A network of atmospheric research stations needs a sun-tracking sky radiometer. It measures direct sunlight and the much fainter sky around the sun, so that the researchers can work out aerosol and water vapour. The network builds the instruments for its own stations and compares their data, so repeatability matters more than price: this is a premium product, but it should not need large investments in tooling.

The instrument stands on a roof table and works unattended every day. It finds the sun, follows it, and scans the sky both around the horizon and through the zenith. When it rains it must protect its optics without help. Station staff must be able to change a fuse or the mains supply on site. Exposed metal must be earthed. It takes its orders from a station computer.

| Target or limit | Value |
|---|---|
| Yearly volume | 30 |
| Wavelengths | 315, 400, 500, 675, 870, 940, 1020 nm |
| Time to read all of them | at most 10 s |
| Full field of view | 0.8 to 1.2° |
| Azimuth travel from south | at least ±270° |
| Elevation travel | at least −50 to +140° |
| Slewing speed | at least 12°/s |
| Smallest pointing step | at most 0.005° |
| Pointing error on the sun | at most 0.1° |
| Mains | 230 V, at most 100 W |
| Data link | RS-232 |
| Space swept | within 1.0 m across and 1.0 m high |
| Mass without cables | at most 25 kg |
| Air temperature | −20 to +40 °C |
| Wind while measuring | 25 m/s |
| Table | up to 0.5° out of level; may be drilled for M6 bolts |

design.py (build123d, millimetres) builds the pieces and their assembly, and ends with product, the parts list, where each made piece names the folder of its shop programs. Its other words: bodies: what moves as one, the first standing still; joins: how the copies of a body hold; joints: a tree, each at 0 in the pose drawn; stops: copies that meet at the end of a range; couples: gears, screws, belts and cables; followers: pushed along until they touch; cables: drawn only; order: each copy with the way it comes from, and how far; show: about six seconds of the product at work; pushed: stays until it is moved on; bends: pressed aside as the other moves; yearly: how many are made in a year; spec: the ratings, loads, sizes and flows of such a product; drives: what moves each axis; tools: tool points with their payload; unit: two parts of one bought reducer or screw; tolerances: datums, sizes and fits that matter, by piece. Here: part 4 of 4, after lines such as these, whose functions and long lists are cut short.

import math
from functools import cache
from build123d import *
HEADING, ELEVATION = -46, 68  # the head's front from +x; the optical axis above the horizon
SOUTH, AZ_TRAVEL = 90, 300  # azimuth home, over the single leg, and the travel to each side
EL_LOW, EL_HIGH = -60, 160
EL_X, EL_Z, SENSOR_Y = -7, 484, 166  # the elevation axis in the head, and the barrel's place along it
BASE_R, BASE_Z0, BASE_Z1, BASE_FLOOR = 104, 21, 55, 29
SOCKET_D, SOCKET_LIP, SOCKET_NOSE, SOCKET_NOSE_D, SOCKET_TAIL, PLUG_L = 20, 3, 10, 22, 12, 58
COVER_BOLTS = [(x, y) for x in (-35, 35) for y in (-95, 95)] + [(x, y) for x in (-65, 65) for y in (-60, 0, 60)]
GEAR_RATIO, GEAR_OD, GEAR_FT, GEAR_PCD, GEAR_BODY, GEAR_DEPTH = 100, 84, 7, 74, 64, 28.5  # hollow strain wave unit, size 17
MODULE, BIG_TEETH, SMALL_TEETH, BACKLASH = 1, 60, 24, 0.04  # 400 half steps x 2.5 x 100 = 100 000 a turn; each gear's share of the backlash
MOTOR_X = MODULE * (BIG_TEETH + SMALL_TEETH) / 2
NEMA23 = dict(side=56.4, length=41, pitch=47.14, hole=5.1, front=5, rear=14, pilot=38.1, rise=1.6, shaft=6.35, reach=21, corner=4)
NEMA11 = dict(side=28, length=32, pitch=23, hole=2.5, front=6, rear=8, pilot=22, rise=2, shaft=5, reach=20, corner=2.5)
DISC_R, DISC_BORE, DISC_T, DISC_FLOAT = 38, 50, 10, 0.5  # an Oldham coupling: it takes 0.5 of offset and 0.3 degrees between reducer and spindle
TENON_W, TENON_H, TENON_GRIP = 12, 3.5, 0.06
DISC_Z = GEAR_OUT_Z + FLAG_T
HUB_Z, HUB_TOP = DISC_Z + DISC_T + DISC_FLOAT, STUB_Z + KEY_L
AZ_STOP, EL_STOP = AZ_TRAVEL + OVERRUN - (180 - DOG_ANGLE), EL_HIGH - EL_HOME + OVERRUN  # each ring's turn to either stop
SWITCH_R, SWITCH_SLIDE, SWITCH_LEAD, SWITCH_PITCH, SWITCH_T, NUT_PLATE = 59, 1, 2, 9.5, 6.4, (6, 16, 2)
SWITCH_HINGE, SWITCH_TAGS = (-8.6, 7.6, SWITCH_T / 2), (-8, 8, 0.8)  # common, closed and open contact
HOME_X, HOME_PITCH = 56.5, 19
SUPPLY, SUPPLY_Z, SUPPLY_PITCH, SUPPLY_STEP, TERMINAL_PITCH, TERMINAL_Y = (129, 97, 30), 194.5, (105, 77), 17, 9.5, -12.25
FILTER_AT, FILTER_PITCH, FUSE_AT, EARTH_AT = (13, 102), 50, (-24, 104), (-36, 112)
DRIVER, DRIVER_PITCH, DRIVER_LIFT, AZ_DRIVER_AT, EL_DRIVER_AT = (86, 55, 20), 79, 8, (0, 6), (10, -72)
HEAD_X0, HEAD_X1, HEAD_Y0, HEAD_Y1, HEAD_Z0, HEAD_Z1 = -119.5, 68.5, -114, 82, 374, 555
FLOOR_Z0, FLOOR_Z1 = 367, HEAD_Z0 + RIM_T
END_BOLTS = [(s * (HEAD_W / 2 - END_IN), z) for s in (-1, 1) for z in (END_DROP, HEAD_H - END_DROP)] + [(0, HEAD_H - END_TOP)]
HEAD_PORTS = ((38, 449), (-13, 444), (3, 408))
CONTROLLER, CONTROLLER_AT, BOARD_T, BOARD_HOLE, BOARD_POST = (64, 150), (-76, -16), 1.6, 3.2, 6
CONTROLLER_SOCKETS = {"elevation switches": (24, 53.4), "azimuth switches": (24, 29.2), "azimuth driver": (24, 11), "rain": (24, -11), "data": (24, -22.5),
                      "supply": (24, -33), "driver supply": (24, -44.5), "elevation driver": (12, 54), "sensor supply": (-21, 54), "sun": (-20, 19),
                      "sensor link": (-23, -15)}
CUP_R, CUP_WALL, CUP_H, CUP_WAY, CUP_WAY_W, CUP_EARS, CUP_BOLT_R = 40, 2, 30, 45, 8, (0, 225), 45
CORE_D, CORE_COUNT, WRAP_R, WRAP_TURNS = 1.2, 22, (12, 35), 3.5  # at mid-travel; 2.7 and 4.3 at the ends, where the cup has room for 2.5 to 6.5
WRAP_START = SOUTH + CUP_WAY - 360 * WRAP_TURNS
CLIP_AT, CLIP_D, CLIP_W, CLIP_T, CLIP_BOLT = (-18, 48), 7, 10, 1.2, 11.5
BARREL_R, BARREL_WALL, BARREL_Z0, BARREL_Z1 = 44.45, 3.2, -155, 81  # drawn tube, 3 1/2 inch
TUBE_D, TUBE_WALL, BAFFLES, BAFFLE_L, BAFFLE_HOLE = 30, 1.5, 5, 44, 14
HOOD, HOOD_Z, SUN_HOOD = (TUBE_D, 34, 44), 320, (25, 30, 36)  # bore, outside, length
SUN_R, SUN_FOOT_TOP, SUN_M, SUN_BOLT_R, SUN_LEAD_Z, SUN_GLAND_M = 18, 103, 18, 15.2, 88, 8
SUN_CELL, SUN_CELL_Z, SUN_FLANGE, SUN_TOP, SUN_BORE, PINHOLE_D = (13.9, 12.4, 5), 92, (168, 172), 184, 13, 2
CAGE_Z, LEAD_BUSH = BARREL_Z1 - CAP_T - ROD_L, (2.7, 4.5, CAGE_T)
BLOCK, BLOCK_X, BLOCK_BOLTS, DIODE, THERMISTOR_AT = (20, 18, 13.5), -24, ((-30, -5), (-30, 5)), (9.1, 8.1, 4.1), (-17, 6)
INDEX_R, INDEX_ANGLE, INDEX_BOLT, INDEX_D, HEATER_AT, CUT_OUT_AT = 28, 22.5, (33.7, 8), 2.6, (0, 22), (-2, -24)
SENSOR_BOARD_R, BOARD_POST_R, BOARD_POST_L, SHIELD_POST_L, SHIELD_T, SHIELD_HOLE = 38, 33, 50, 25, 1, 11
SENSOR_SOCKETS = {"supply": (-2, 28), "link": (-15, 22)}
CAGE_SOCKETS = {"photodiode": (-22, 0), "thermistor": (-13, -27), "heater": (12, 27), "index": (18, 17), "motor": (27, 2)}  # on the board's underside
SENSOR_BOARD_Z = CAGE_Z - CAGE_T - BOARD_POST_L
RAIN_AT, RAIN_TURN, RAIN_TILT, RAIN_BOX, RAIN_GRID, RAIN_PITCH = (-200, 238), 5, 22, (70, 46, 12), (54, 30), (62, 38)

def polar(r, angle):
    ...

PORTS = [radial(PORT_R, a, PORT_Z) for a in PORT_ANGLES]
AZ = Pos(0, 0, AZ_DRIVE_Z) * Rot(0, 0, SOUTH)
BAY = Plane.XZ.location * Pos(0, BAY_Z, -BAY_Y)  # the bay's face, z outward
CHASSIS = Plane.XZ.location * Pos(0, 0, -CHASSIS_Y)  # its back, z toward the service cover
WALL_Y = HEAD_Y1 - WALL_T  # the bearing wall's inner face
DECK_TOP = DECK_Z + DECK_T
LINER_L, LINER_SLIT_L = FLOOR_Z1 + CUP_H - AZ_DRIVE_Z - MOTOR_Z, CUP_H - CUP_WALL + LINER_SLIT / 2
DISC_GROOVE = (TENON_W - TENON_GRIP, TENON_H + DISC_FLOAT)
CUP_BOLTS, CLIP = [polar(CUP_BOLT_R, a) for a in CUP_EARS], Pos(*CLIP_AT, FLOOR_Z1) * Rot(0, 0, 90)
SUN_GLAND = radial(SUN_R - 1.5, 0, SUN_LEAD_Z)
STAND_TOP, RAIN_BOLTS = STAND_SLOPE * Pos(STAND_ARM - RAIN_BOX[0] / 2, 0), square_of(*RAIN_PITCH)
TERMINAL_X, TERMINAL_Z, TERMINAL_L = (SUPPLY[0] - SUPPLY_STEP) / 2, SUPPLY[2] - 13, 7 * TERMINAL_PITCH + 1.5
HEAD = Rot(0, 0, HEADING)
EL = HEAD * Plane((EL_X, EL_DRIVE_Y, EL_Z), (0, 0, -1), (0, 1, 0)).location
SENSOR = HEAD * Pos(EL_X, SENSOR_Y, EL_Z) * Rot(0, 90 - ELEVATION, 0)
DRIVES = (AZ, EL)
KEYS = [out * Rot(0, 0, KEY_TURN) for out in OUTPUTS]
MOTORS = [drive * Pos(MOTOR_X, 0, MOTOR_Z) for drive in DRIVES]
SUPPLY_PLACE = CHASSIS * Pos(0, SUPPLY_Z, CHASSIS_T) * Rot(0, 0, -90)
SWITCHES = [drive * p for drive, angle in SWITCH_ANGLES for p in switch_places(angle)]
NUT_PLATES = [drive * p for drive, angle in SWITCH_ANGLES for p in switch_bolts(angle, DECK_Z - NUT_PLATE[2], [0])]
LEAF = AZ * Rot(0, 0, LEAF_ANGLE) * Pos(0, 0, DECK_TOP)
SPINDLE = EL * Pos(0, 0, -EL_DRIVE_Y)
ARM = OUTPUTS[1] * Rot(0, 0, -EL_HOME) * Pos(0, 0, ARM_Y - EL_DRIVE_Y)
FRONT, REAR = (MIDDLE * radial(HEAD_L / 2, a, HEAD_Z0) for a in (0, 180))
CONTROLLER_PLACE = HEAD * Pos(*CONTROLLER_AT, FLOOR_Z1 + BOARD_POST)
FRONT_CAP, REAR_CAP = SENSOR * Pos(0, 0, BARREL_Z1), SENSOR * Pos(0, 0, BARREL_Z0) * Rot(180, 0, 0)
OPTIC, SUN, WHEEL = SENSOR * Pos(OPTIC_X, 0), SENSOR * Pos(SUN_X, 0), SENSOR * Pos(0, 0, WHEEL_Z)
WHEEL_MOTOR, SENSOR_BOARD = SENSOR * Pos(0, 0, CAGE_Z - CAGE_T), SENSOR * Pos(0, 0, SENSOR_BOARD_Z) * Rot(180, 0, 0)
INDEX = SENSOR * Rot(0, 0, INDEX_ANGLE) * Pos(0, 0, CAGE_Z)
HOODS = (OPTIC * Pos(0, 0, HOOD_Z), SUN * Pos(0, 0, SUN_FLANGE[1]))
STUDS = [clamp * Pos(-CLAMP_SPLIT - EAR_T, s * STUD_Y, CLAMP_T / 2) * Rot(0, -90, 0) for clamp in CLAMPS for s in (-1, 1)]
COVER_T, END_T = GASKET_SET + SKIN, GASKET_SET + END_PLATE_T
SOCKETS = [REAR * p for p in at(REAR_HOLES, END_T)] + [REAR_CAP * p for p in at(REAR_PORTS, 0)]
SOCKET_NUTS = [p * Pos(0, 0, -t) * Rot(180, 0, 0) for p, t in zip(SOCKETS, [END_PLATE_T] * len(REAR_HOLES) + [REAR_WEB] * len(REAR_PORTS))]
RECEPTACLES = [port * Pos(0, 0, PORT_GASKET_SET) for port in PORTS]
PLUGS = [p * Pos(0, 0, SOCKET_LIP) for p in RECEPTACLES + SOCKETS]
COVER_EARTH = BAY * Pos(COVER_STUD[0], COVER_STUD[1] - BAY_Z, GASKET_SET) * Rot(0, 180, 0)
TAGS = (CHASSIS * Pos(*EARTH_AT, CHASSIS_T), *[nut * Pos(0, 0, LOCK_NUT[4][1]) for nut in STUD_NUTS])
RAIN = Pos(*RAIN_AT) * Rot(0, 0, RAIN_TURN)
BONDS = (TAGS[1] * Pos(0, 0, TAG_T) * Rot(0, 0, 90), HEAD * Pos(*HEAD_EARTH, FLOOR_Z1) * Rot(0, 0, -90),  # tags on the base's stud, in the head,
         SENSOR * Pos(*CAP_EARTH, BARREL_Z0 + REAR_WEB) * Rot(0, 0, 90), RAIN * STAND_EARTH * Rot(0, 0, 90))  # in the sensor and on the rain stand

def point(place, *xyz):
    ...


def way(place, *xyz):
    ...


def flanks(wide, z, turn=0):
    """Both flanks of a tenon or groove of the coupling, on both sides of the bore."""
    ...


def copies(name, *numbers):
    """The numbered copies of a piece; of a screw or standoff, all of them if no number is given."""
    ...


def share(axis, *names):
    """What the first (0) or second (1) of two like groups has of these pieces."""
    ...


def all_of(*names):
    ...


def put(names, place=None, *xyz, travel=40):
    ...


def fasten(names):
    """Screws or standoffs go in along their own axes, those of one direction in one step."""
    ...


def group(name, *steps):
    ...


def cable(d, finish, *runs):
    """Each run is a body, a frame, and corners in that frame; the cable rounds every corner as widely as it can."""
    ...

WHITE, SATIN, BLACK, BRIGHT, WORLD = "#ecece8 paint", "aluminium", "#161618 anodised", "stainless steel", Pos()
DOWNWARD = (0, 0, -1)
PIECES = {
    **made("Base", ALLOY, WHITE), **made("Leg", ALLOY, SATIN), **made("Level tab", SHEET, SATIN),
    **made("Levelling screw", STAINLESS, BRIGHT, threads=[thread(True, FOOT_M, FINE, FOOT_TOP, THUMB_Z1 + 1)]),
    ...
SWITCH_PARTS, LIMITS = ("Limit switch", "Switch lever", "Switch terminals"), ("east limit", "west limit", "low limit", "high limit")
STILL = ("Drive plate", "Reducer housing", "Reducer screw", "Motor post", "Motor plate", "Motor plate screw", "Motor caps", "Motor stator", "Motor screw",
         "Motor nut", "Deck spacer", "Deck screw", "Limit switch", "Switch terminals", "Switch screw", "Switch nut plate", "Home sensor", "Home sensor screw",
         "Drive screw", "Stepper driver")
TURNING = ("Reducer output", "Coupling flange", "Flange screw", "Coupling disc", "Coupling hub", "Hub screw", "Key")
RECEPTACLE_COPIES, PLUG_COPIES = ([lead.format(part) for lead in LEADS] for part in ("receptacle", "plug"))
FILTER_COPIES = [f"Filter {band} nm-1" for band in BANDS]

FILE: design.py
BODIES = {
    "base": ["Base-1"],
    "head": share(0, *TURNING) + share(1, *STILL) + all_of(
        "Azimuth shaft", "Azimuth sleeve", "Azimuth locknut", "Neck O-ring", "Neck", "Neck screw", "Head floor", "Head screw", "Harness cup", "Cup screw",
        "Harness clip", "Clip screw", "Driver screw", "Bearing wall", "Plain wall", "Head roof", "Wall screw", "Sill screw", "Roof screw", "Front plate",
        "Rear plate", "End plate screw", "Controller board", "Controller post", "Controller screw", "Cartridge", "Cartridge O-ring", "Cartridge screw",
        "Elevation spacer", "Elevation wave washer", "Elevation circlip", "Elevation seal", "Elevation deck", "Pillar stud")
    + [copy for name in ("Azimuth inner ring", "Elevation outer ring", "Sill", "Head gasket", "Roof cord") for copy in copies(name, 1, 2)]
    + copies("End plate spacer", *range(1, 2 * len(END_BOLTS) + 1)) + copies("Elevation pillar", 1, 2, 3, 4) + copies("Receptacle nut", 1, 2, 3)
    + RECEPTACLE_COPIES[3:6] + PLUG_COPIES[3:6] + ["Earth tag-5", "Earth screw-2"],
    "sensor": share(1, *TURNING, "Trip ring") + all_of(
        "Ring dowel", "Arm dowel", "Sun O-ring", "Elevation shaft", "Elevation sleeve", "Elevation locknut", "Cradle arm", "Arm screw", "Bridge",
        "Saddle screw", "Clamp stud", "Barrel", "Barrel pin", "Barrel screw", "Insulation", "Front cap", "Rear cap", "Desiccator", "Cage rod", "Cage plate",
        "Grommet", "Cage screw", "Wheel motor caps", "Wheel motor stator", "Wheel motor screw", "Detector block", "Block screw", "Field stop", "Photodiode",
        "Thermistor", "Heater", "Heater cut-out", "Index sensor", "Index screw", "Board post", "Sensor board", "Screen can", "Shield post", "Shield",
        "Shield screw", "Collimator foot", "Purge screw", "Foot O-ring", "Lens", "Window O-ring", "Window ring", "Collimator tube", "Collimator set screw",
        "Collimator hood", "Hood screw", "Sun foot", "Sun foot screw", "Sun jack screw", "Sun cell", "Sun gland", "Sun tube", "Pinhole", "Sun hood")
    + [copy for name in ("Elevation inner ring", "Saddle", "Clamp cap", "Lead bush", "Shield grommet", "Cap O-ring", "Window") for copy in copies(name, 1, 2)]
    + copies("Clamp nut", 1, 2, 3, 4) + copies("Baffle", *range(1, BAFFLES + 1)) + copies("Receptacle nut", 4, 5) + RECEPTACLE_COPIES[6:] + PLUG_COPIES[6:]
    + ["Earth tag-6", "Cap earth screw-1"],
    "filter wheel": all_of("Wheel motor shaft", "Filter wheel", "Filter retainer", "Retainer screw", "Wheel set screw") + FILTER_COPIES,
    "trip ring": ["Trip ring-1"],
    **{name: [f"Switch lever-{n + 1}"] for n, name in enumerate(LIMITS)},
    **{f"{name} input": share(k, "Reducer input", "Reducer gear", "Gear screw") for k, name in enumerate(("azimuth", "elevation"))},
    **{f"{name} rotor": share(k, "Motor shaft", "Motor pinion", "Pinion set screw") for k, name in enumerate(("azimuth", "elevation"))},
}


def drive_steps(k):
    """Reducer, greased spur pair and motor on the drive plate."""
    drive = DRIVES[k]
    return [group(f"motor {k + 1}", put(share(k, "Motor plate")), put(share(k, "Motor caps", "Motor stator", "Motor shaft"), drive, *DOWNWARD),
                  *fasten(share(k, "Motor screw")), put(share(k, "Motor nut"), drive, travel=10), put(share(k, "Motor pinion"), drive),
                  *fasten(share(k, "Pinion set screw"))),
            group(f"drive {k + 1}", put(share(k, "Drive plate")), put(share(k, "Reducer housing", "Reducer output", "Reducer input"), drive),
                  *fasten(share(k, "Reducer screw")),
                  put(share(k, "Reducer gear"), drive, *DOWNWARD), *fasten(share(k, "Gear screw")), *fasten(share(k, "Motor post")),
                  put(f"@motor {k + 1}", drive, *DOWNWARD), *fasten(share(k, "Motor plate screw")), *(switch_steps(k) if k else []))]


def switch_steps(k):
    """Deck, trip ring, flange, limits and home sensor round the reducer's output, and the coupling's disc on top."""
    drive = DRIVES[k]
    ring = [put(["Trip ring-1"], drive), put("Coupling flange-1", drive), put("Return leaf-1", LEAF, 1, 0, 0), *fasten("Leaf screw")]
    dowelled = [group("flange", put("Trip ring-2"), put("Ring dowel-1", drive, travel=10), put("Coupling flange-2", drive)), put("@flange", drive)]
    return [put(share(k, "Deck spacer"), drive), put(("Azimuth deck-1", "Elevation deck-1")[k], drive), *fasten(share(k, "Deck screw")),
            *(dowelled if k else ring), *fasten(share(k, "Flange screw")), put(share(k, *SWITCH_PARTS), drive),
            *[put(name, place, 1, 0, 0) for name, place in zip(share(k, "Switch nut plate"), NUT_PLATES[2 * k:])], *fasten(share(k, "Switch screw")),
            put(share(k, "Home sensor"), drive, 1, 0, 0), *fasten(share(k, "Home sensor screw")), put(share(k, "Coupling disc"), drive)]


def spindle_steps(k, name):
    """The bearings are pressed onto the bare shaft by their inner rings; their outer rings then slide into the housing."""
    drive = DRIVES[k]
    ring = lambda n: put([f"{name} outer ring-{n}", f"{name} inner ring-{n}"], drive, *DOWNWARD, travel=110)
    return [put(f"{name} shaft-1"), ring(2), *[put(f"{name} {part}-1", drive, *DOWNWARD, travel=100) for part in ("sleeve", "wave washer", "spacer")], ring(1),
            put(f"{name} locknut-1", drive, *DOWNWARD), put(share(k, "Key"), KEYS[k], 1, 0, 0, travel=10)]


def housing_steps(k, name):
    return [put(f"@{name.lower()} spindle", DRIVES[k], travel=120), put(f"{name} circlip-1", DRIVES[k]), put(f"{name} seal-1", DRIVES[k])]


def socket_steps(*numbers):
    return [put([RECEPTACLE_COPIES[len(PORTS) + n - 1] for n in numbers], SOCKETS[numbers[0] - 1]),
            put(copies("Receptacle nut", *numbers), SOCKET_NUTS[numbers[0] - 1])]


# The harness goes up the liner without its plug housings, is wound in the cup at mid-travel, and is plugged in before the end plates close.
ORDER = [
    put("Base-1"), put(copies("Leg", 1, 2, 3), WORLD, *DOWNWARD, travel=18), *fasten("Leg screw"),
    *[step for n in (1, 2, 3) for step in (group(f"foot {n}", put(f"Levelling screw-{n}"), put(f"Levelling nut-{n}", WORLD)),
                                           put(f"@foot {n}", WORLD, *DOWNWARD, travel=20))],
    put("Level tab-1", WORLD, *DOWNWARD, travel=10), *fasten("Level screw"), put("Bubble level-1", WORLD),
    *[put(name, port) for n, port in enumerate(PORTS) for name in (f"Receptacle gasket-{n + 1}", RECEPTACLE_COPIES[n])], *fasten("Receptacle screw"),
    put("Drain plug-1", WORLD, *DOWNWARD, travel=12), put(copies("Driver spacer", 1, 2), WORLD), put("Stepper driver-1", WORLD), *fasten("Base driver screw"),
    put("Stud seal-1", WORLD, *DOWNWARD, travel=10), *fasten("Earth stud"), put("Stud nut-1", WORLD), put("Earth tag-2", WORLD), put("Earth tag-4", WORLD),
    put("Earth nut-2", WORLD),
    put(copies("Azimuth pillar", 1, 2, 3, 4), WORLD), put(copies("Floor seal", 1, 2, 3, 4), WORLD, *DOWNWARD, travel=10), *fasten("Pillar screw"),
    *drive_steps(0), put("@drive 1", WORLD, travel=110), *fasten(share(0, "Drive screw")), *switch_steps(0), put("Base O-ring-1", WORLD, travel=200),

    group("azimuth spindle", *spindle_steps(0, "Azimuth")),
    group("column", put("Pedestal-1"), *housing_steps(0, "Azimuth"), put("Coupling hub-1", WORLD, *DOWNWARD, travel=170), *fasten(["Hub screw-1"])),
    put("@column", WORLD, travel=170), *fasten("Pedestal screw"), put("Neck O-ring-1", WORLD), put("Neck-1", WORLD), *fasten("Neck screw"),
    group("floor", put("Head floor-1"), put(copies("Sill", 1, 2), WORLD), *fasten("Sill screw"), put("Bearing wall-1", WORLD),
          *fasten(copies("Wall screw", 4, 5, 6))),
    put("@floor", WORLD), *fasten("Head screw"), put("Harness cup-1", WORLD), *fasten("Cup screw"), put("Cable liner-1", WORLD, travel=LINER_L + 10),
    put("Earth tag-5", WORLD), *fasten(["Earth screw-2"]),
    put("Harness clip-1", WORLD), *fasten("Clip screw"), put("Stepper driver-2", WORLD), *fasten("Driver screw"), *fasten("Controller post"),
    put("Controller board-1", WORLD), *fasten("Controller screw"),

    group("elevation spindle", *spindle_steps(1, "Elevation")),
    group("cartridge", put("Cartridge-1"), *housing_steps(1, "Elevation"), put("Cartridge O-ring-1", EL)),
    put("@cartridge", EL, *DOWNWARD, travel=50), *fasten("Cartridge screw"), put("Coupling hub-2", EL, *DOWNWARD), *fasten(["Hub screw-2"]),
    *fasten("Pillar stud"), put(copies("Elevation pillar", 1, 2, 3, 4), EL, *DOWNWARD, travel=20),
    *drive_steps(1), put("@drive 2", EL, *DOWNWARD, travel=50), *fasten(share(1, "Drive screw")),
    put("Plain wall-1", HEAD, 0, -1, 0), *fasten(copies("Wall screw", 1, 2, 3)),
    group("roof", put("Head roof-1"), put(copies("Roof cord", 1, 2), WORLD, *DOWNWARD, travel=10)), put("@roof", WORLD), *fasten("Roof screw"),

    group("chassis", put("Chassis-1"), put(["Power supply-1", "Terminal cover-1"], CHASSIS), *fasten("Supply screw"),
          put(["Mains filter-1", "Fuse holder-1", "Earth tag-1"], CHASSIS), *fasten("Mains part screw"), *fasten(["Earth screw-1"]),
          put([*copies("Mains part nut", 1, 2, 3), "Earth nut-1"], CHASSIS, *DOWNWARD, travel=10), put("Fuse-1", CHASSIS)),
    group("cover", put("Service cover-1"), *[put(name, COVER_EARTH) for name in ("Cover stud-1", "Stud nut-2", "Earth tag-3", "Earth nut-3")]),
    put("@chassis", CHASSIS, travel=50), *fasten("Chassis screw"), put("Service gasket-1", BAY),
    put(copies("Cover spacer", *range(1, len(COVER_BOLTS) + 1)), BAY), put("@cover", BAY), *fasten("Cover screw"),
    group("rear plate", put("Rear plate-1"), *socket_steps(1, 2, 3)),
    put("Head gasket-1", FRONT), put(copies("End plate spacer", 1, 2, 3, 4, 5), FRONT), put("Front plate-1", FRONT),
    put("Head gasket-2", REAR), put(copies("End plate spacer", 6, 7, 8, 9, 10), REAR), put("@rear plate", REAR), *fasten("End plate screw"),

    group("detector", put("Detector block-1"), put(["Photodiode-1", "Thermistor-1"], SENSOR, *DOWNWARD), put("Field stop-1", SENSOR)),
    group("wheel", put("Filter wheel-1"), put(FILTER_COPIES, SENSOR), put("Filter retainer-1", SENSOR), *fasten("Retainer screw")),
    group("cage", put("Cage plate-1"), put(["Grommet-1", "Lead bush-1", "Lead bush-2"], SENSOR, travel=10),
          put(["Wheel motor caps-1", "Wheel motor stator-1", "Wheel motor shaft-1"], SENSOR, *DOWNWARD), *fasten("Wheel motor screw"),
          put("@detector", SENSOR), *fasten("Block screw"), put(["Heater-1", "Heater cut-out-1"], SENSOR), put("@wheel", SENSOR), *fasten("Wheel set screw"),
          put("Index sensor-1", INDEX, 1, 0, 0), *fasten("Index screw")),
    group("board", put("Sensor board-1"), put("Screen can-1", SENSOR)),
    group("rear cap", put("Rear cap-1"), *socket_steps(4, 5), put("Desiccator-1", REAR_CAP, travel=50),
          put("Earth tag-6", SENSOR), *fasten(["Cap earth screw-1"]), put("Cap O-ring-2", SENSOR)),
    group("shield", put("Shield-1"), put(copies("Shield grommet", 1, 2), SENSOR, travel=10)),
    group("barrel", put("Barrel-1"), put("Barrel pin-1", SENSOR, 1, 0, 0, travel=10), put("Insulation-1", SENSOR, travel=150)),
    group("collimator foot", put("Collimator foot-1"), put("Lens-1", SENSOR, *DOWNWARD), put("Window O-ring-1", SENSOR, travel=50),
          put("Window-1", SENSOR, travel=50), put("Window ring-1", SENSOR, travel=50), put("Foot O-ring-1", SENSOR, *DOWNWARD), *fasten("Purge screw")),
    group("collimator", put("Collimator tube-1"), *[put(f"Baffle-{n + 1}", SENSOR, travel=(BAFFLES - n) * BAFFLE_L + 5) for n in range(BAFFLES)],
          put("Collimator hood-1", SENSOR), *fasten(["Hood screw-1"])),
    group("sun foot", put("Sun foot-1"), put("Sun cell-1", SENSOR), put("Sun gland-1", SUN * SUN_GLAND), *fasten("Sun jack screw")),
    group("sun tube", put("Sun tube-1"), put("Pinhole-1", SENSOR), put("Window-2", SENSOR), put("Sun O-ring-1", SENSOR, *DOWNWARD)),
    # With the lens in and the board still off, the detector block is slid onto the beam of a collimated lamp; the sun sensor is set on the sun, last of all.
    group("sensor", put("Front cap-1"), put("Cap O-ring-1", SENSOR, *DOWNWARD), put("@collimator foot", SENSOR), *fasten("Cage rod"),
          put("@cage", SENSOR, *DOWNWARD), *fasten("Cage screw"), *fasten("Board post"),
          put("@board", SENSOR, *DOWNWARD), *fasten("Shield post"), put("@shield", SENSOR, *DOWNWARD), *fasten("Shield screw"),
          put("@barrel", SENSOR, *DOWNWARD, travel=180), put("@rear cap", SENSOR, *DOWNWARD, travel=50), *fasten("Barrel screw"),
          put("@sun foot", SENSOR), *fasten("Sun foot screw"), put("@sun tube", SENSOR), put("Sun hood-1", SENSOR), *fasten(["Hood screw-2"]),
          put("@collimator", SENSOR), *fasten("Collimator set screw")),
    put("Arm dowel-1", ARM, travel=10), put("Cradle arm-1", ARM), *fasten("Arm screw"), put("Saddle-1", SENSOR), put("Bridge-1", SENSOR, 1, 0, 0),
    put("Saddle-2", SENSOR, *DOWNWARD), *fasten("Saddle screw"), *fasten("Clamp stud"),
    put("@sensor", SENSOR, -1, 0, 0, travel=80), put(copies("Clamp cap", 1, 2), SENSOR, -1, 0, 0, travel=60),
    put(copies("Clamp nut", 1, 2, 3, 4), STUDS[0], travel=15),

    group("rain sensor", put("Rain stand-1"), put(["Rain sensor-1", "Rain grid-1"], RAIN * STAND_TOP), *fasten("Rain sensor screw"),
          put("Earth tag-7", BONDS[3]), *fasten(["Earth screw-3"]), put("Earth nut-4", BONDS[3], *DOWNWARD, travel=10)),
    put("@rain sensor", WORLD), *[put(name, place) for name, place in zip(PLUG_COPIES[::-1], PLUGS[::-1])],
]

TERMINALS = [TERMINAL_Y + TERMINAL_PITCH * k for k in range(3, -4, -1)]  # live, neutral, earth, 0 V twice, 24 V twice
CORES = [polar(math.sqrt(n + 0.5), 137.5 * n) for n in range(CORE_COUNT)]  # their places in the liner
# The sleeved bundle hangs free: slack when the sensor looks backward at its upper stop, and above the base's plugs when it looks straight up.
LOOP = [("head", HEAD, (-224, 4, 392), (-240, -8, 256), (-210, 18, 126), (-156, 92, 70), (-116, 172, 114))]
LOOP_END = ("sensor", SENSOR, (0, 0, -270))  # the leads leave the sleeve behind the rear cap's plugs
LEAD, GREY, DRIVER_PINS = "black rubber", "#b8b8b4 plastic", BASE_FLOOR + DRIVER_LIFT + 8


def tail(port, *more):
    """From behind a receptacle of the base."""
    return "base", RECEPTACLES[port], *more


def terminal(y):
    return "base", SUPPLY_PLACE, (TERMINAL_X + 3, y, TERMINAL_Z + 2), (TERMINAL_X + 18, y, TERMINAL_Z + 2)


def back(run):
    return *run[:2], *run[:1:-1]


def tag(n, k):
    """Off one of a limit switch's three tags, away from its deck."""
    return ("base", "head")[n // 2], SWITCHES[n], (SWITCH_TAGS[k], -7, SWITCH_T / 2 + (1.6, -1.6)[n % 2]), (SWITCH_TAGS[k], -7, SWITCH_T / 2 + (10, -10)[n % 2])


def controller(socket, high=26, pin=0):
    """Down into a socket; pin counts from its middle."""
    x, y = CONTROLLER_SOCKETS[socket]
    return "head", CONTROLLER_PLACE, (x, y + 2 * pin, high), (x, y + 2 * pin, BOARD_T)


def riser(n, z, socket, pin):
    """One stranded ETFE core: up the liner, out of its slit, round the cup in a laced band, through the clip, and to its pin on the controller."""
    (x, y), level, end = CORES[n], FLOOR_Z1 + CUP_WALL + CORE_D * (n + 0.6), HEADING + CUP_WAY
    steps = round((end - WRAP_START) / 60)
    wrap = [(*polar((WRAP_R[0] + (WRAP_R[1] - WRAP_R[0]) * k / steps) / math.cos(math.pi / 6), WRAP_START + (end - WRAP_START) * k / steps), level)
            for k in range(steps)]
    clip = [(0.62 * x, along, CLIP_T + CLIP_D / 2 + 0.62 * y) for along in (-16, 24)]
    return [("base", WORLD, (x, y, z), (x, y, level), *wrap[:steps // 2]), ("head", WORLD, *wrap[steps // 2:]),
            ("head", HEAD, (*polar(CUP_R - 5, CUP_WAY - 12), level), (*polar(CUP_R + 10, CUP_WAY + 22), level)), ("head", HEAD * CLIP, *clip),
            ("head", HEAD, (CLIP_AT[0] - 26, CLIP_AT[1], FLOOR_Z1 + BOARD_POST + 26)), controller(socket, pin=pin)]


def cage(socket, high=18):
    x, y = CAGE_SOCKETS[socket]
    return "sensor", SENSOR_BOARD, (x, y, -high), (x, y, 0)


def rear_lead(y, z, socket):
    """From a receptacle of the head, with a loop that lets the rear plate come off."""
    x = CONTROLLER_AT[0] + CONTROLLER_SOCKETS[socket][0]
    return ("head", HEAD, (HEAD_X0 - END_T + SOCKET_TAIL, y, z), (x + 30, y, z), (x + 30, y + 2, z + 32), (x, y + 4, z + 32)), controller(socket, 18)


def service_coil(n, socket, first, last, z):
    """From a receptacle of the rear cap, coiled so that the cage can be drawn out of the barrel with its plugs in."""
    turns = [(*polar(33, a), z + (a - first) / 90) for a in range(first, last + 1, 60)]
    return [("sensor", SOCKETS[n], (0, 0, -SOCKET_TAIL), (0, 0, BARREL_Z0 - z)), ("sensor", SENSOR, *turns),
            ("sensor", SENSOR_BOARD, (*SENSOR_SOCKETS[socket], SENSOR_BOARD_Z - turns[-1][2]), (*SENSOR_SOCKETS[socket], BOARD_T))]


def outlet(body, n, reach):
    return body, PLUGS[n], (0, 0, PLUG_L), (0, 0, PLUG_L + reach)


# Mains, 100 to 240 V, 2 A: receptacle, fuse in the live core, filter, supply. The earth goes to a stud of its own in the base, and on to
#   the chassis, the supply and the service cover's stud; the pedestal takes it through its bare flange. The head carries 24 V only.
#   From the same stud a core of 0.34 mm2 earths the head and, through the link lead's fourth core, the sensor; the rain lead's fourth earths its stand.
# 24 V, 4.5 A, from the supply: azimuth driver (1.2 A); through the neck to the controller (2 A), which feeds the elevation driver (1.2 A),
#   the sensor (0.5 A) and the rain sensor (0.1 A).
# 5 V, 0.5 A, from a converter on each board: processors, line drivers, amplifiers, home and index sensors.
# Each axis motor (2 A a phase) hangs on its own driver (2.2 A, set to 0.9 A). The controller's pulses for each direction pass that direction's
#   limit switch, so an open switch stops the drive; there is no stop button.
# The controller reads both home sensors, the limits, the rain sensor and the sun cell, and talks RS-232 to the computer and to the sensor board.
# The sensor board drives the wheel motor (0.67 A) and the heater (0.2 A, through its cut-out), thermistor and index sensor,
#   whose lamp it lights only while it seeks the index.
CABLES = [
    cable(8.5, LEAD, outlet("base", 0, 30), ("base", WORLD, (-42, -225, 4.3), (45, -330, 4.3))),
    cable(5, LEAD, outlet("base", 1, 22), ("base", WORLD, (125, -195, 2.6), (180, -300, 2.6))),
    cable(4.5, GREY, outlet("base", 2, 55), ("base", WORLD, (235, 150, 2.4), (90, 290, 2.4), (-90, 190, 2.4), (-310, 160, 2.4), (-310, 228, 2.4)),
          ("base", RAIN * STAND_TOP, (-RAIN_BOX[0] / 2 - 55, 0, RAIN_BOX[2] / 2), (-RAIN_BOX[0] / 2, 0, RAIN_BOX[2] / 2))),
    cable(20, "black plastic", *LOOP, LOOP_END),  # the sleeve: woven polyester, as on hydraulic hoses, against rubbing on the pedestal
    cable(7, LEAD, outlet("head", 3, 38), *LOOP, LOOP_END, back(outlet("sensor", 6, 25))),
    cable(7, LEAD, outlet("head", 4, 38), *LOOP, LOOP_END, back(outlet("sensor", 7, 25))),
    cable(4, LEAD, outlet("head", 5, 20), *LOOP, LOOP_END, ("sensor", SENSOR, (28, 0, -200), (56, 0, -138), (105, 0, 0)),
          ("sensor", SUN * SUN_GLAND, (0, 0, 45), (0, 0, 13), (0, 0, -10))),
    *[cable(0.7, GREY, ("sensor", SUN, (6.5, 0.75 * k, SUN_LEAD_Z), (0, 1.5 * k, SUN_LEAD_Z), (0, 1.5 * k, SUN_CELL_Z))) for k in range(-2, 3)],

    cable(2.2, "brown plastic", tail(0, (3, 0, -SOCKET_TAIL), (3, 0, -34)), ("base", CHASSIS, (FUSE_AT[0], 72, 10), (FUSE_AT[0], FUSE_AT[1] - 12.5, 10))),
    cable(2.2, "blue plastic", tail(0, (7, 0, -SOCKET_TAIL), (7, 0, -34)), ("base", CHASSIS, (0, 72, 14), (0, FILTER_AT[1] - 12, 14))),
    cable(2.2, "green plastic", tail(0, (-4, 0, -SOCKET_TAIL), (-4, 0, -24)), ("base", TAGS[1], (0, -24, 2), (0, -14, 2))),
    cable(CORE_D, "green plastic", ("base", BONDS[0], (0, -11, 4), (0, -11, 25)), *riser(21, 76, "supply", 0)[:3],  # leaves the laced band before the clip
          ("head", BONDS[1], (0, -11, 25), (0, -11, 4))),
    cable(CORE_D, "green plastic", rear_lead(*HEAD_PORTS[1], "sensor link")[0], ("head", HEAD, (-99, 30, 405)),
          ("head", BONDS[1], (0, -11, 25), (0, -11, 4))),
    cable(CORE_D, "green plastic", ("sensor", SOCKETS[4], (0, 0, -SOCKET_TAIL), (0, 0, -30)), ("sensor", BONDS[2], (0, -11, 23), (0, -11, 4))),
    cable(CORE_D, "green plastic", tail(2, (0, -4, -SOCKET_TAIL), (0, -4, -38)), ("base", WORLD, (56, -31, 36)),
          ("base", BONDS[0], (0, -24, 2), (0, -14, 2))),
    cable(CORE_D, "green plastic", ("base", RAIN * STAND_TOP, (-RAIN_BOX[0] / 2 - 10, 0, RAIN_BOX[2] / 2), (-RAIN_BOX[0] / 2 - 30, 0, RAIN_BOX[2] / 2)),
          ("base", BONDS[3], (0, -30, 12), (0, -14, 2))),  # out of the rain lead, just before the detector
    cable(2.2, "green plastic", ("base", TAGS[1], (0, -11, 4), (0, -11, 25)), ("base", CHASSIS, (EARTH_AT[0], 80, 5), (EARTH_AT[0], EARTH_AT[1] - 14, 5))),
    cable(2.2, "green plastic", ("base", TAGS[2], (0, -14, 2), (0, -23, 2)), ("base", WORLD, (48, -87, 89), (48, -77, 101)),  # its loop lets the cover come off
          ("base", TAGS[0], (0, -11, 23), (0, -11, 4))),
    cable(1.8, "brown plastic", ("base", CHASSIS, (FUSE_AT[0] + 3.5, FUSE_AT[1] + 8, 10), (FILTER_AT[0] - 20, FUSE_AT[1] + 8, 10))),
    *[cable(1.8, colour, ("base", CHASSIS, (y, FILTER_AT[1] + 12, 21.5)), back(terminal(y)[:3]))
      for y, colour in zip(TERMINALS, ("brown plastic", "blue plastic"))],
    cable(1.8, "green plastic", terminal(TERMINALS[2]), ("base", CHASSIS, (-28, 124, 8), (EARTH_AT[0], EARTH_AT[1] + 4, 3.3))),
    cable(1.8, "blue plastic", terminal(TERMINALS[3]), ("base", WORLD, (-10, -70, 80), (-22, -44, DRIVER_PINS), (-22, -15.5, DRIVER_PINS))),

    cable(1.8, "red plastic", terminal(TERMINALS[5]),
          ("base", WORLD, (-43, -66, 100), (-36, -63, 84), (-26, -44, DRIVER_PINS), (-26, -15.5, DRIVER_PINS))),
    cable(3, LEAD, ("base", WORLD, (22, MOTOR_X - NEMA23["side"] / 2, 76), (22, -42, 76), (22, -42, DRIVER_PINS), (22, -15.5, DRIVER_PINS))),
    cable(CORE_D, "red plastic", terminal(TERMINALS[6]), ("base", WORLD, (-45, -61, 98), (-40, -58, 72)), *riser(0, 72, "supply", -0.5)),
    cable(CORE_D, "blue plastic", terminal(TERMINALS[4]), ("base", WORLD, (-15, -73, 112), (-16, -62, 72)), *riser(1, 72, "supply", 0.5)),
    *[cable(CORE_D, GREY, ("base", WORLD, (2 * k - 15, -15.5, DRIVER_PINS), (2 * k - 15, -40, DRIVER_PINS), (2 * k - 15, -40, 76)),
            *riser(2 + k, 76, "azimuth driver", k - 1.5)) for k in range(4)],
    *[cable(CORE_D, GREY, tail(1, (2 * k - 2, 0, -SOCKET_TAIL), (2 * k - 2, 0, -42)), ("base", WORLD, (10 + 2 * k, -36, 80)), *riser(6 + k, 80, "data", k - 1))
      for k in range(3)],
    *[cable(CORE_D, GREY, tail(2, (2 * k - 2, 0, -SOCKET_TAIL), (2 * k - 2, 0, -38)), ("base", WORLD, (52, 2 * k, 64)), *riser(9 + k, 64, "rain", k - 1))
      for k in range(3)],
    *[cable(CORE_D, GREY, ("base", AZ, (HOME_X + 2, 1.5 * k - 1.5, 24), (68, 1.5 * k - 1.5, 24), (62, 28, 28 + k), (56, 46, 28 + k), (20, 69, 28 + k),
                           (6, 66, -80)), *riser(12 + k, 87, "azimuth switches", k - 4)) for k in range(3)],
    *[cable(CORE_D, GREY, tag(0, k), ("base", AZ, (18, -69, 26 + k), (2, -66, -80)), *riser(15 + k, 87, "azimuth switches", k - 1)) for k in range(3)],
    *[cable(CORE_D, GREY, tag(1, k), ("base", AZ, (14, 69, 26 + k), (-2, 66, -85)), *riser(18 + k, 82, "azimuth switches", k + 2)) for k in range(3)],

    cable(3, LEAD, ("head", HEAD, (EL_X + NEMA23["side"] / 2, -98, 432), (50, -98, 432), (38, -49.5, 422), (38, -49.5, FLOOR_Z1 + 13))),
    cable(3, "red plastic", ("head", HEAD, (-16, -49.5, FLOOR_Z1 + 13), (-16, -49.5, FLOOR_Z1 + 30)), controller("driver supply", 24)),
    cable(3, GREY, ("head", HEAD, (-2, -49.5, FLOOR_Z1 + 13), (-2, -49.5, FLOOR_Z1 + 37)), controller("elevation driver", 31)),
    cable(2.5, GREY, ("head", EL, (HOME_X + 2, 0, 24), (HOME_X + 13, 0, 24)), controller("elevation switches", 30, -3.5)),
    *[cable(1.3, GREY, tag(2, k), ("head", HEAD, (58, 30, 446), (50, 45, 415 + k)), controller("elevation switches", 30 + k, k - 1.5)) for k in range(3)],
    *[cable(1.3, GREY, tag(3, k), ("head", HEAD, (2 * k - 68, 28 + 2 * k, 444 + 2 * k), (-62, 40 + 2 * k, 422)), controller("elevation switches", 22, k + 1.5)) for k in range(3)],
    *[cable(3, GREY, *rear_lead(*port, socket)) for port, socket in zip(HEAD_PORTS, ("sensor supply", "sensor link", "sun"))],

    cable(3, GREY, *service_coil(3, "supply", 180, 540, -108)),
    cable(3, GREY, *service_coil(4, "link", -35, 205, -112)),
    cable(2.5, LEAD, ("sensor", WHEEL_MOTOR, (NEMA11["side"] / 2, -CAGE_SOCKETS["motor"][1], -28)), cage("motor", BOARD_POST_L - 28)),
    cable(1.8, LEAD, ("sensor", OPTIC, (0, 0, CAGE_Z + BLOCK[2] - 3 - DIODE[2])), cage("photodiode")),  # coaxial
    cable(1.5, GREY, ("sensor", SENSOR, (*THERMISTOR_AT, CAGE_Z + 2), (*THERMISTOR_AT, CAGE_Z - 16)), cage("thermistor")),
    cable(2, GREY, ("sensor", INDEX, (INDEX_R + 1, -3, 8)), ("sensor", SENSOR, (27, -8, 3), (17.2, -25.5, 3), (17.2, -25.5, -30)), cage("index")),
    cable(1.2, "red plastic", ("sensor", SENSOR, (HEATER_AT[0] + 6, HEATER_AT[1] - 6, CAGE_Z + 1), (10, 6, -2), (10, -12, -2),
                               (CUT_OUT_AT[0] + 7, CUT_OUT_AT[1] + 4, CAGE_Z + 3))),
    cable(1.2, "red plastic", ("sensor", SENSOR, (CUT_OUT_AT[0] + 8, CUT_OUT_AT[1] - 2, CAGE_Z + 3), (14.8, -26.6, CAGE_Z + 6), (14.8, -26.6, -30)),
          cage("heater")),
    cable(1.2, "blue plastic", ("sensor", SENSOR, (HEATER_AT[0] + 9, HEATER_AT[1] - 6, CAGE_Z + 1), (12.5, 6, 0), (14.8, -24.4, 0), (14.8, -24.4, -30)),
          cage("heater")),
]

product = {
    "name": "Sun-tracking sky radiometer",
    "yearly": 30,
    "pieces": PIECES,
    "bodies": BODIES,
    "joins": [["Bubble level-1", "Level tab-1", "glue"], ["Cable liner-1", "Motor plate-1", "glue"], ["Fuse-1", "Fuse holder-1", "snap"],
              ["Arm dowel-1", "Elevation shaft-1", "press"], ["Ring dowel-1", "Trip ring-2", "press"], ["Ring dowel-1", "Coupling flange-2", "press"],
              ["Barrel pin-1", "Barrel-1", "glue"], ["Screen can-1", "Sensor board-1", "solder"],
              ["Cover stud-1", "Service cover-1", "weld"],  # by capacitor discharge, before the paint
              *[[f"{piece}-{k + 1}", f"{name} shaft-1", how] for k, name in enumerate(("Azimuth", "Elevation"))
                for piece, how in (("Key", "press"), ("Coupling hub", "clamp"))],
              ["Azimuth seal-1", "Pedestal-1", "press"], ["Elevation seal-1", "Cartridge-1", "press"],
              ["Azimuth circlip-1", "Pedestal-1", "snap"], ["Elevation circlip-1", "Cartridge-1", "snap"],
              *[[f"Clamp cap-{n}", "Barrel-1", "clamp"] for n in (1, 2)], ["Collimator hood-1", "Collimator tube-1", "clamp"],
              ["Sun hood-1", "Sun tube-1", "clamp"],
              *[[name, "Detector block-1", "glue"] for name in ("Photodiode-1", "Thermistor-1", "Field stop-1")],
              *[[name, "Cage plate-1", "glue"] for name in ("Heater-1", "Heater cut-out-1", "Lead bush-1", "Lead bush-2")],
              ["Insulation-1", "Barrel-1", "glue"], ["Lens-1", "Collimator foot-1", "glue"],
              *[[name, "Collimator tube-1", "glue"] for name in copies("Baffle", 1, BAFFLES)],
              ["Sun cell-1", "Sun foot-1", "glue"], ["Window-2", "Sun tube-1", "glue"], ["Pinhole-1", "Sun tube-1", "glue"]],
    "joints": [  # beyond each end of a main axis a limit switch opens, and stays open up to the hard stop
        {"name": "azimuth", "type": "hinge", "on": "base", "moves": "head", "at": point(AZ, 0, 0, 0), "axis": [0, 0, 1],
         "range": [SOUTH - AZ_TRAVEL - HEADING, SOUTH + AZ_TRAVEL - HEADING]},
        {"name": "elevation", "type": "hinge", "on": "head", "moves": "sensor", "at": point(SPINDLE, 0, 0, WALL_Y), "axis": way(EL, *DOWNWARD),
         "range": [EL_LOW - ELEVATION, EL_HIGH - ELEVATION]},
        {"name": "filter", "type": "hinge", "on": "sensor", "moves": "filter wheel", "at": point(WHEEL, 0, 0, 0), "axis": way(SENSOR)},
        {"name": "trip ring", "type": "hinge", "on": "base", "moves": "trip ring", "at": point(AZ, 0, 0, DECK_TOP), "axis": [0, 0, 1],
         "range": [-AZ_STOP, AZ_STOP]},
        *[{"name": name, "type": "hinge", "on": ("base", "head")[n // 2], "moves": name, "at": point(SWITCHES[n], *SWITCH_HINGE),
           "axis": way(SWITCHES[n], *DOWNWARD), "range": [0, 12]}
          for n, name in enumerate(LIMITS)],
        *[{"name": f"{name} {part}", "type": "hinge", "on": carrier, "moves": f"{name} {part}", "at": point(place, 0, 0, 0), "axis": way(place, 0, 0, sense)}
          for k, (name, carrier, sense) in enumerate((("azimuth", "base", 1), ("elevation", "head", -1)))
          for part, place in (("input", DRIVES[k]), ("rotor", MOTORS[k]))],
    ],
    "couples": [couple for k, name in enumerate(("azimuth", "elevation")) for couple in (
        {"follows": f"{name} input", "drive": name, "ratio": -GEAR_RATIO, "between": share(k, "Reducer input", "Reducer output"), "unit": True},
        {"follows": f"{name} rotor", "drive": f"{name} input", "ratio": -BIG_TEETH / SMALL_TEETH, "between": share(k, "Motor pinion", "Reducer gear")})],
    "stops": [{"joint": "trip ring", "at": s * AZ_STOP, "between": ["Trip ring-1", "Azimuth deck-1"]} for s in (-1, 1)],
    "bends": [["Return leaf-1", "Trip ring-1"]],
    "followers": [{"joint": "trip ring", "between": ["Trip ring-1", "Coupling flange-1"], "pushed": True},
                  *[{"joint": name, "between": [f"Switch lever-{n + 1}", f"Trip ring-{n // 2 + 1}"], "toward": -1} for n, name in enumerate(LIMITS)]],
    # The wheel's motor is off while a band is read, and its detent holds the wheel.
    "drives": [  # at 0.9 A a motor gives 0.25 N m: after the reducer's drag, 35 N m at a stall and 24 at full speed; the drivers hold current at rest
        *[{"joint": name, "by": share(k, "Motor stator", "Motor shaft"), "rated": 10, "peak": 24, "speed": 15, "brake": False}
          for k, name in enumerate(("azimuth", "elevation"))],
        {"joint": "filter", "by": ["Wheel motor stator-1", "Wheel motor shaft-1"], "rated": 0.03, "peak": 0.06, "speed": 180, "brake": False}],
    "tools": [{"on": "Collimator hood-1", "at": point(HOODS[0], 0, 0, HOOD[2]), "payload_kg": 0}],  # it carries nothing but its own sensor
    "tolerances": {"Coupling flange": {"features": flanks(TENON_W, DISC_Z + TENON_H / 2)}, "Coupling hub": {"features": flanks(TENON_W, HUB_Z - TENON_H / 2)},
                   "Coupling disc": {"features": flanks(DISC_GROOVE[0], TENON_H / 2) + flanks(DISC_GROOVE[0], DISC_T - TENON_H / 2, 90)}},
    "cables": CABLES,
    "order": ORDER,
    "show": [
        {"move": {"elevation": EL_LOW - ELEVATION}, "seconds": 1.2}, {"move": {"azimuth": SOUTH - HEADING, "elevation": -25}, "seconds": 1.5},
        {"move": {"filter": 360}, "seconds": 0.8, "steady": True}, {"move": {"azimuth": SOUTH - HEADING + 180, "filter": 720}, "seconds": 1.5},
        {"move": {"elevation": EL_HIGH - ELEVATION}, "seconds": 1.2}, {"move": {"azimuth": 0, "elevation": 0}, "seconds": 1.8}],
    "spec": {"grams": 19000, "volts": 230, "watts": 100, "hot": {"Heater-1": 50, "Heater cut-out-1": 40}},
}
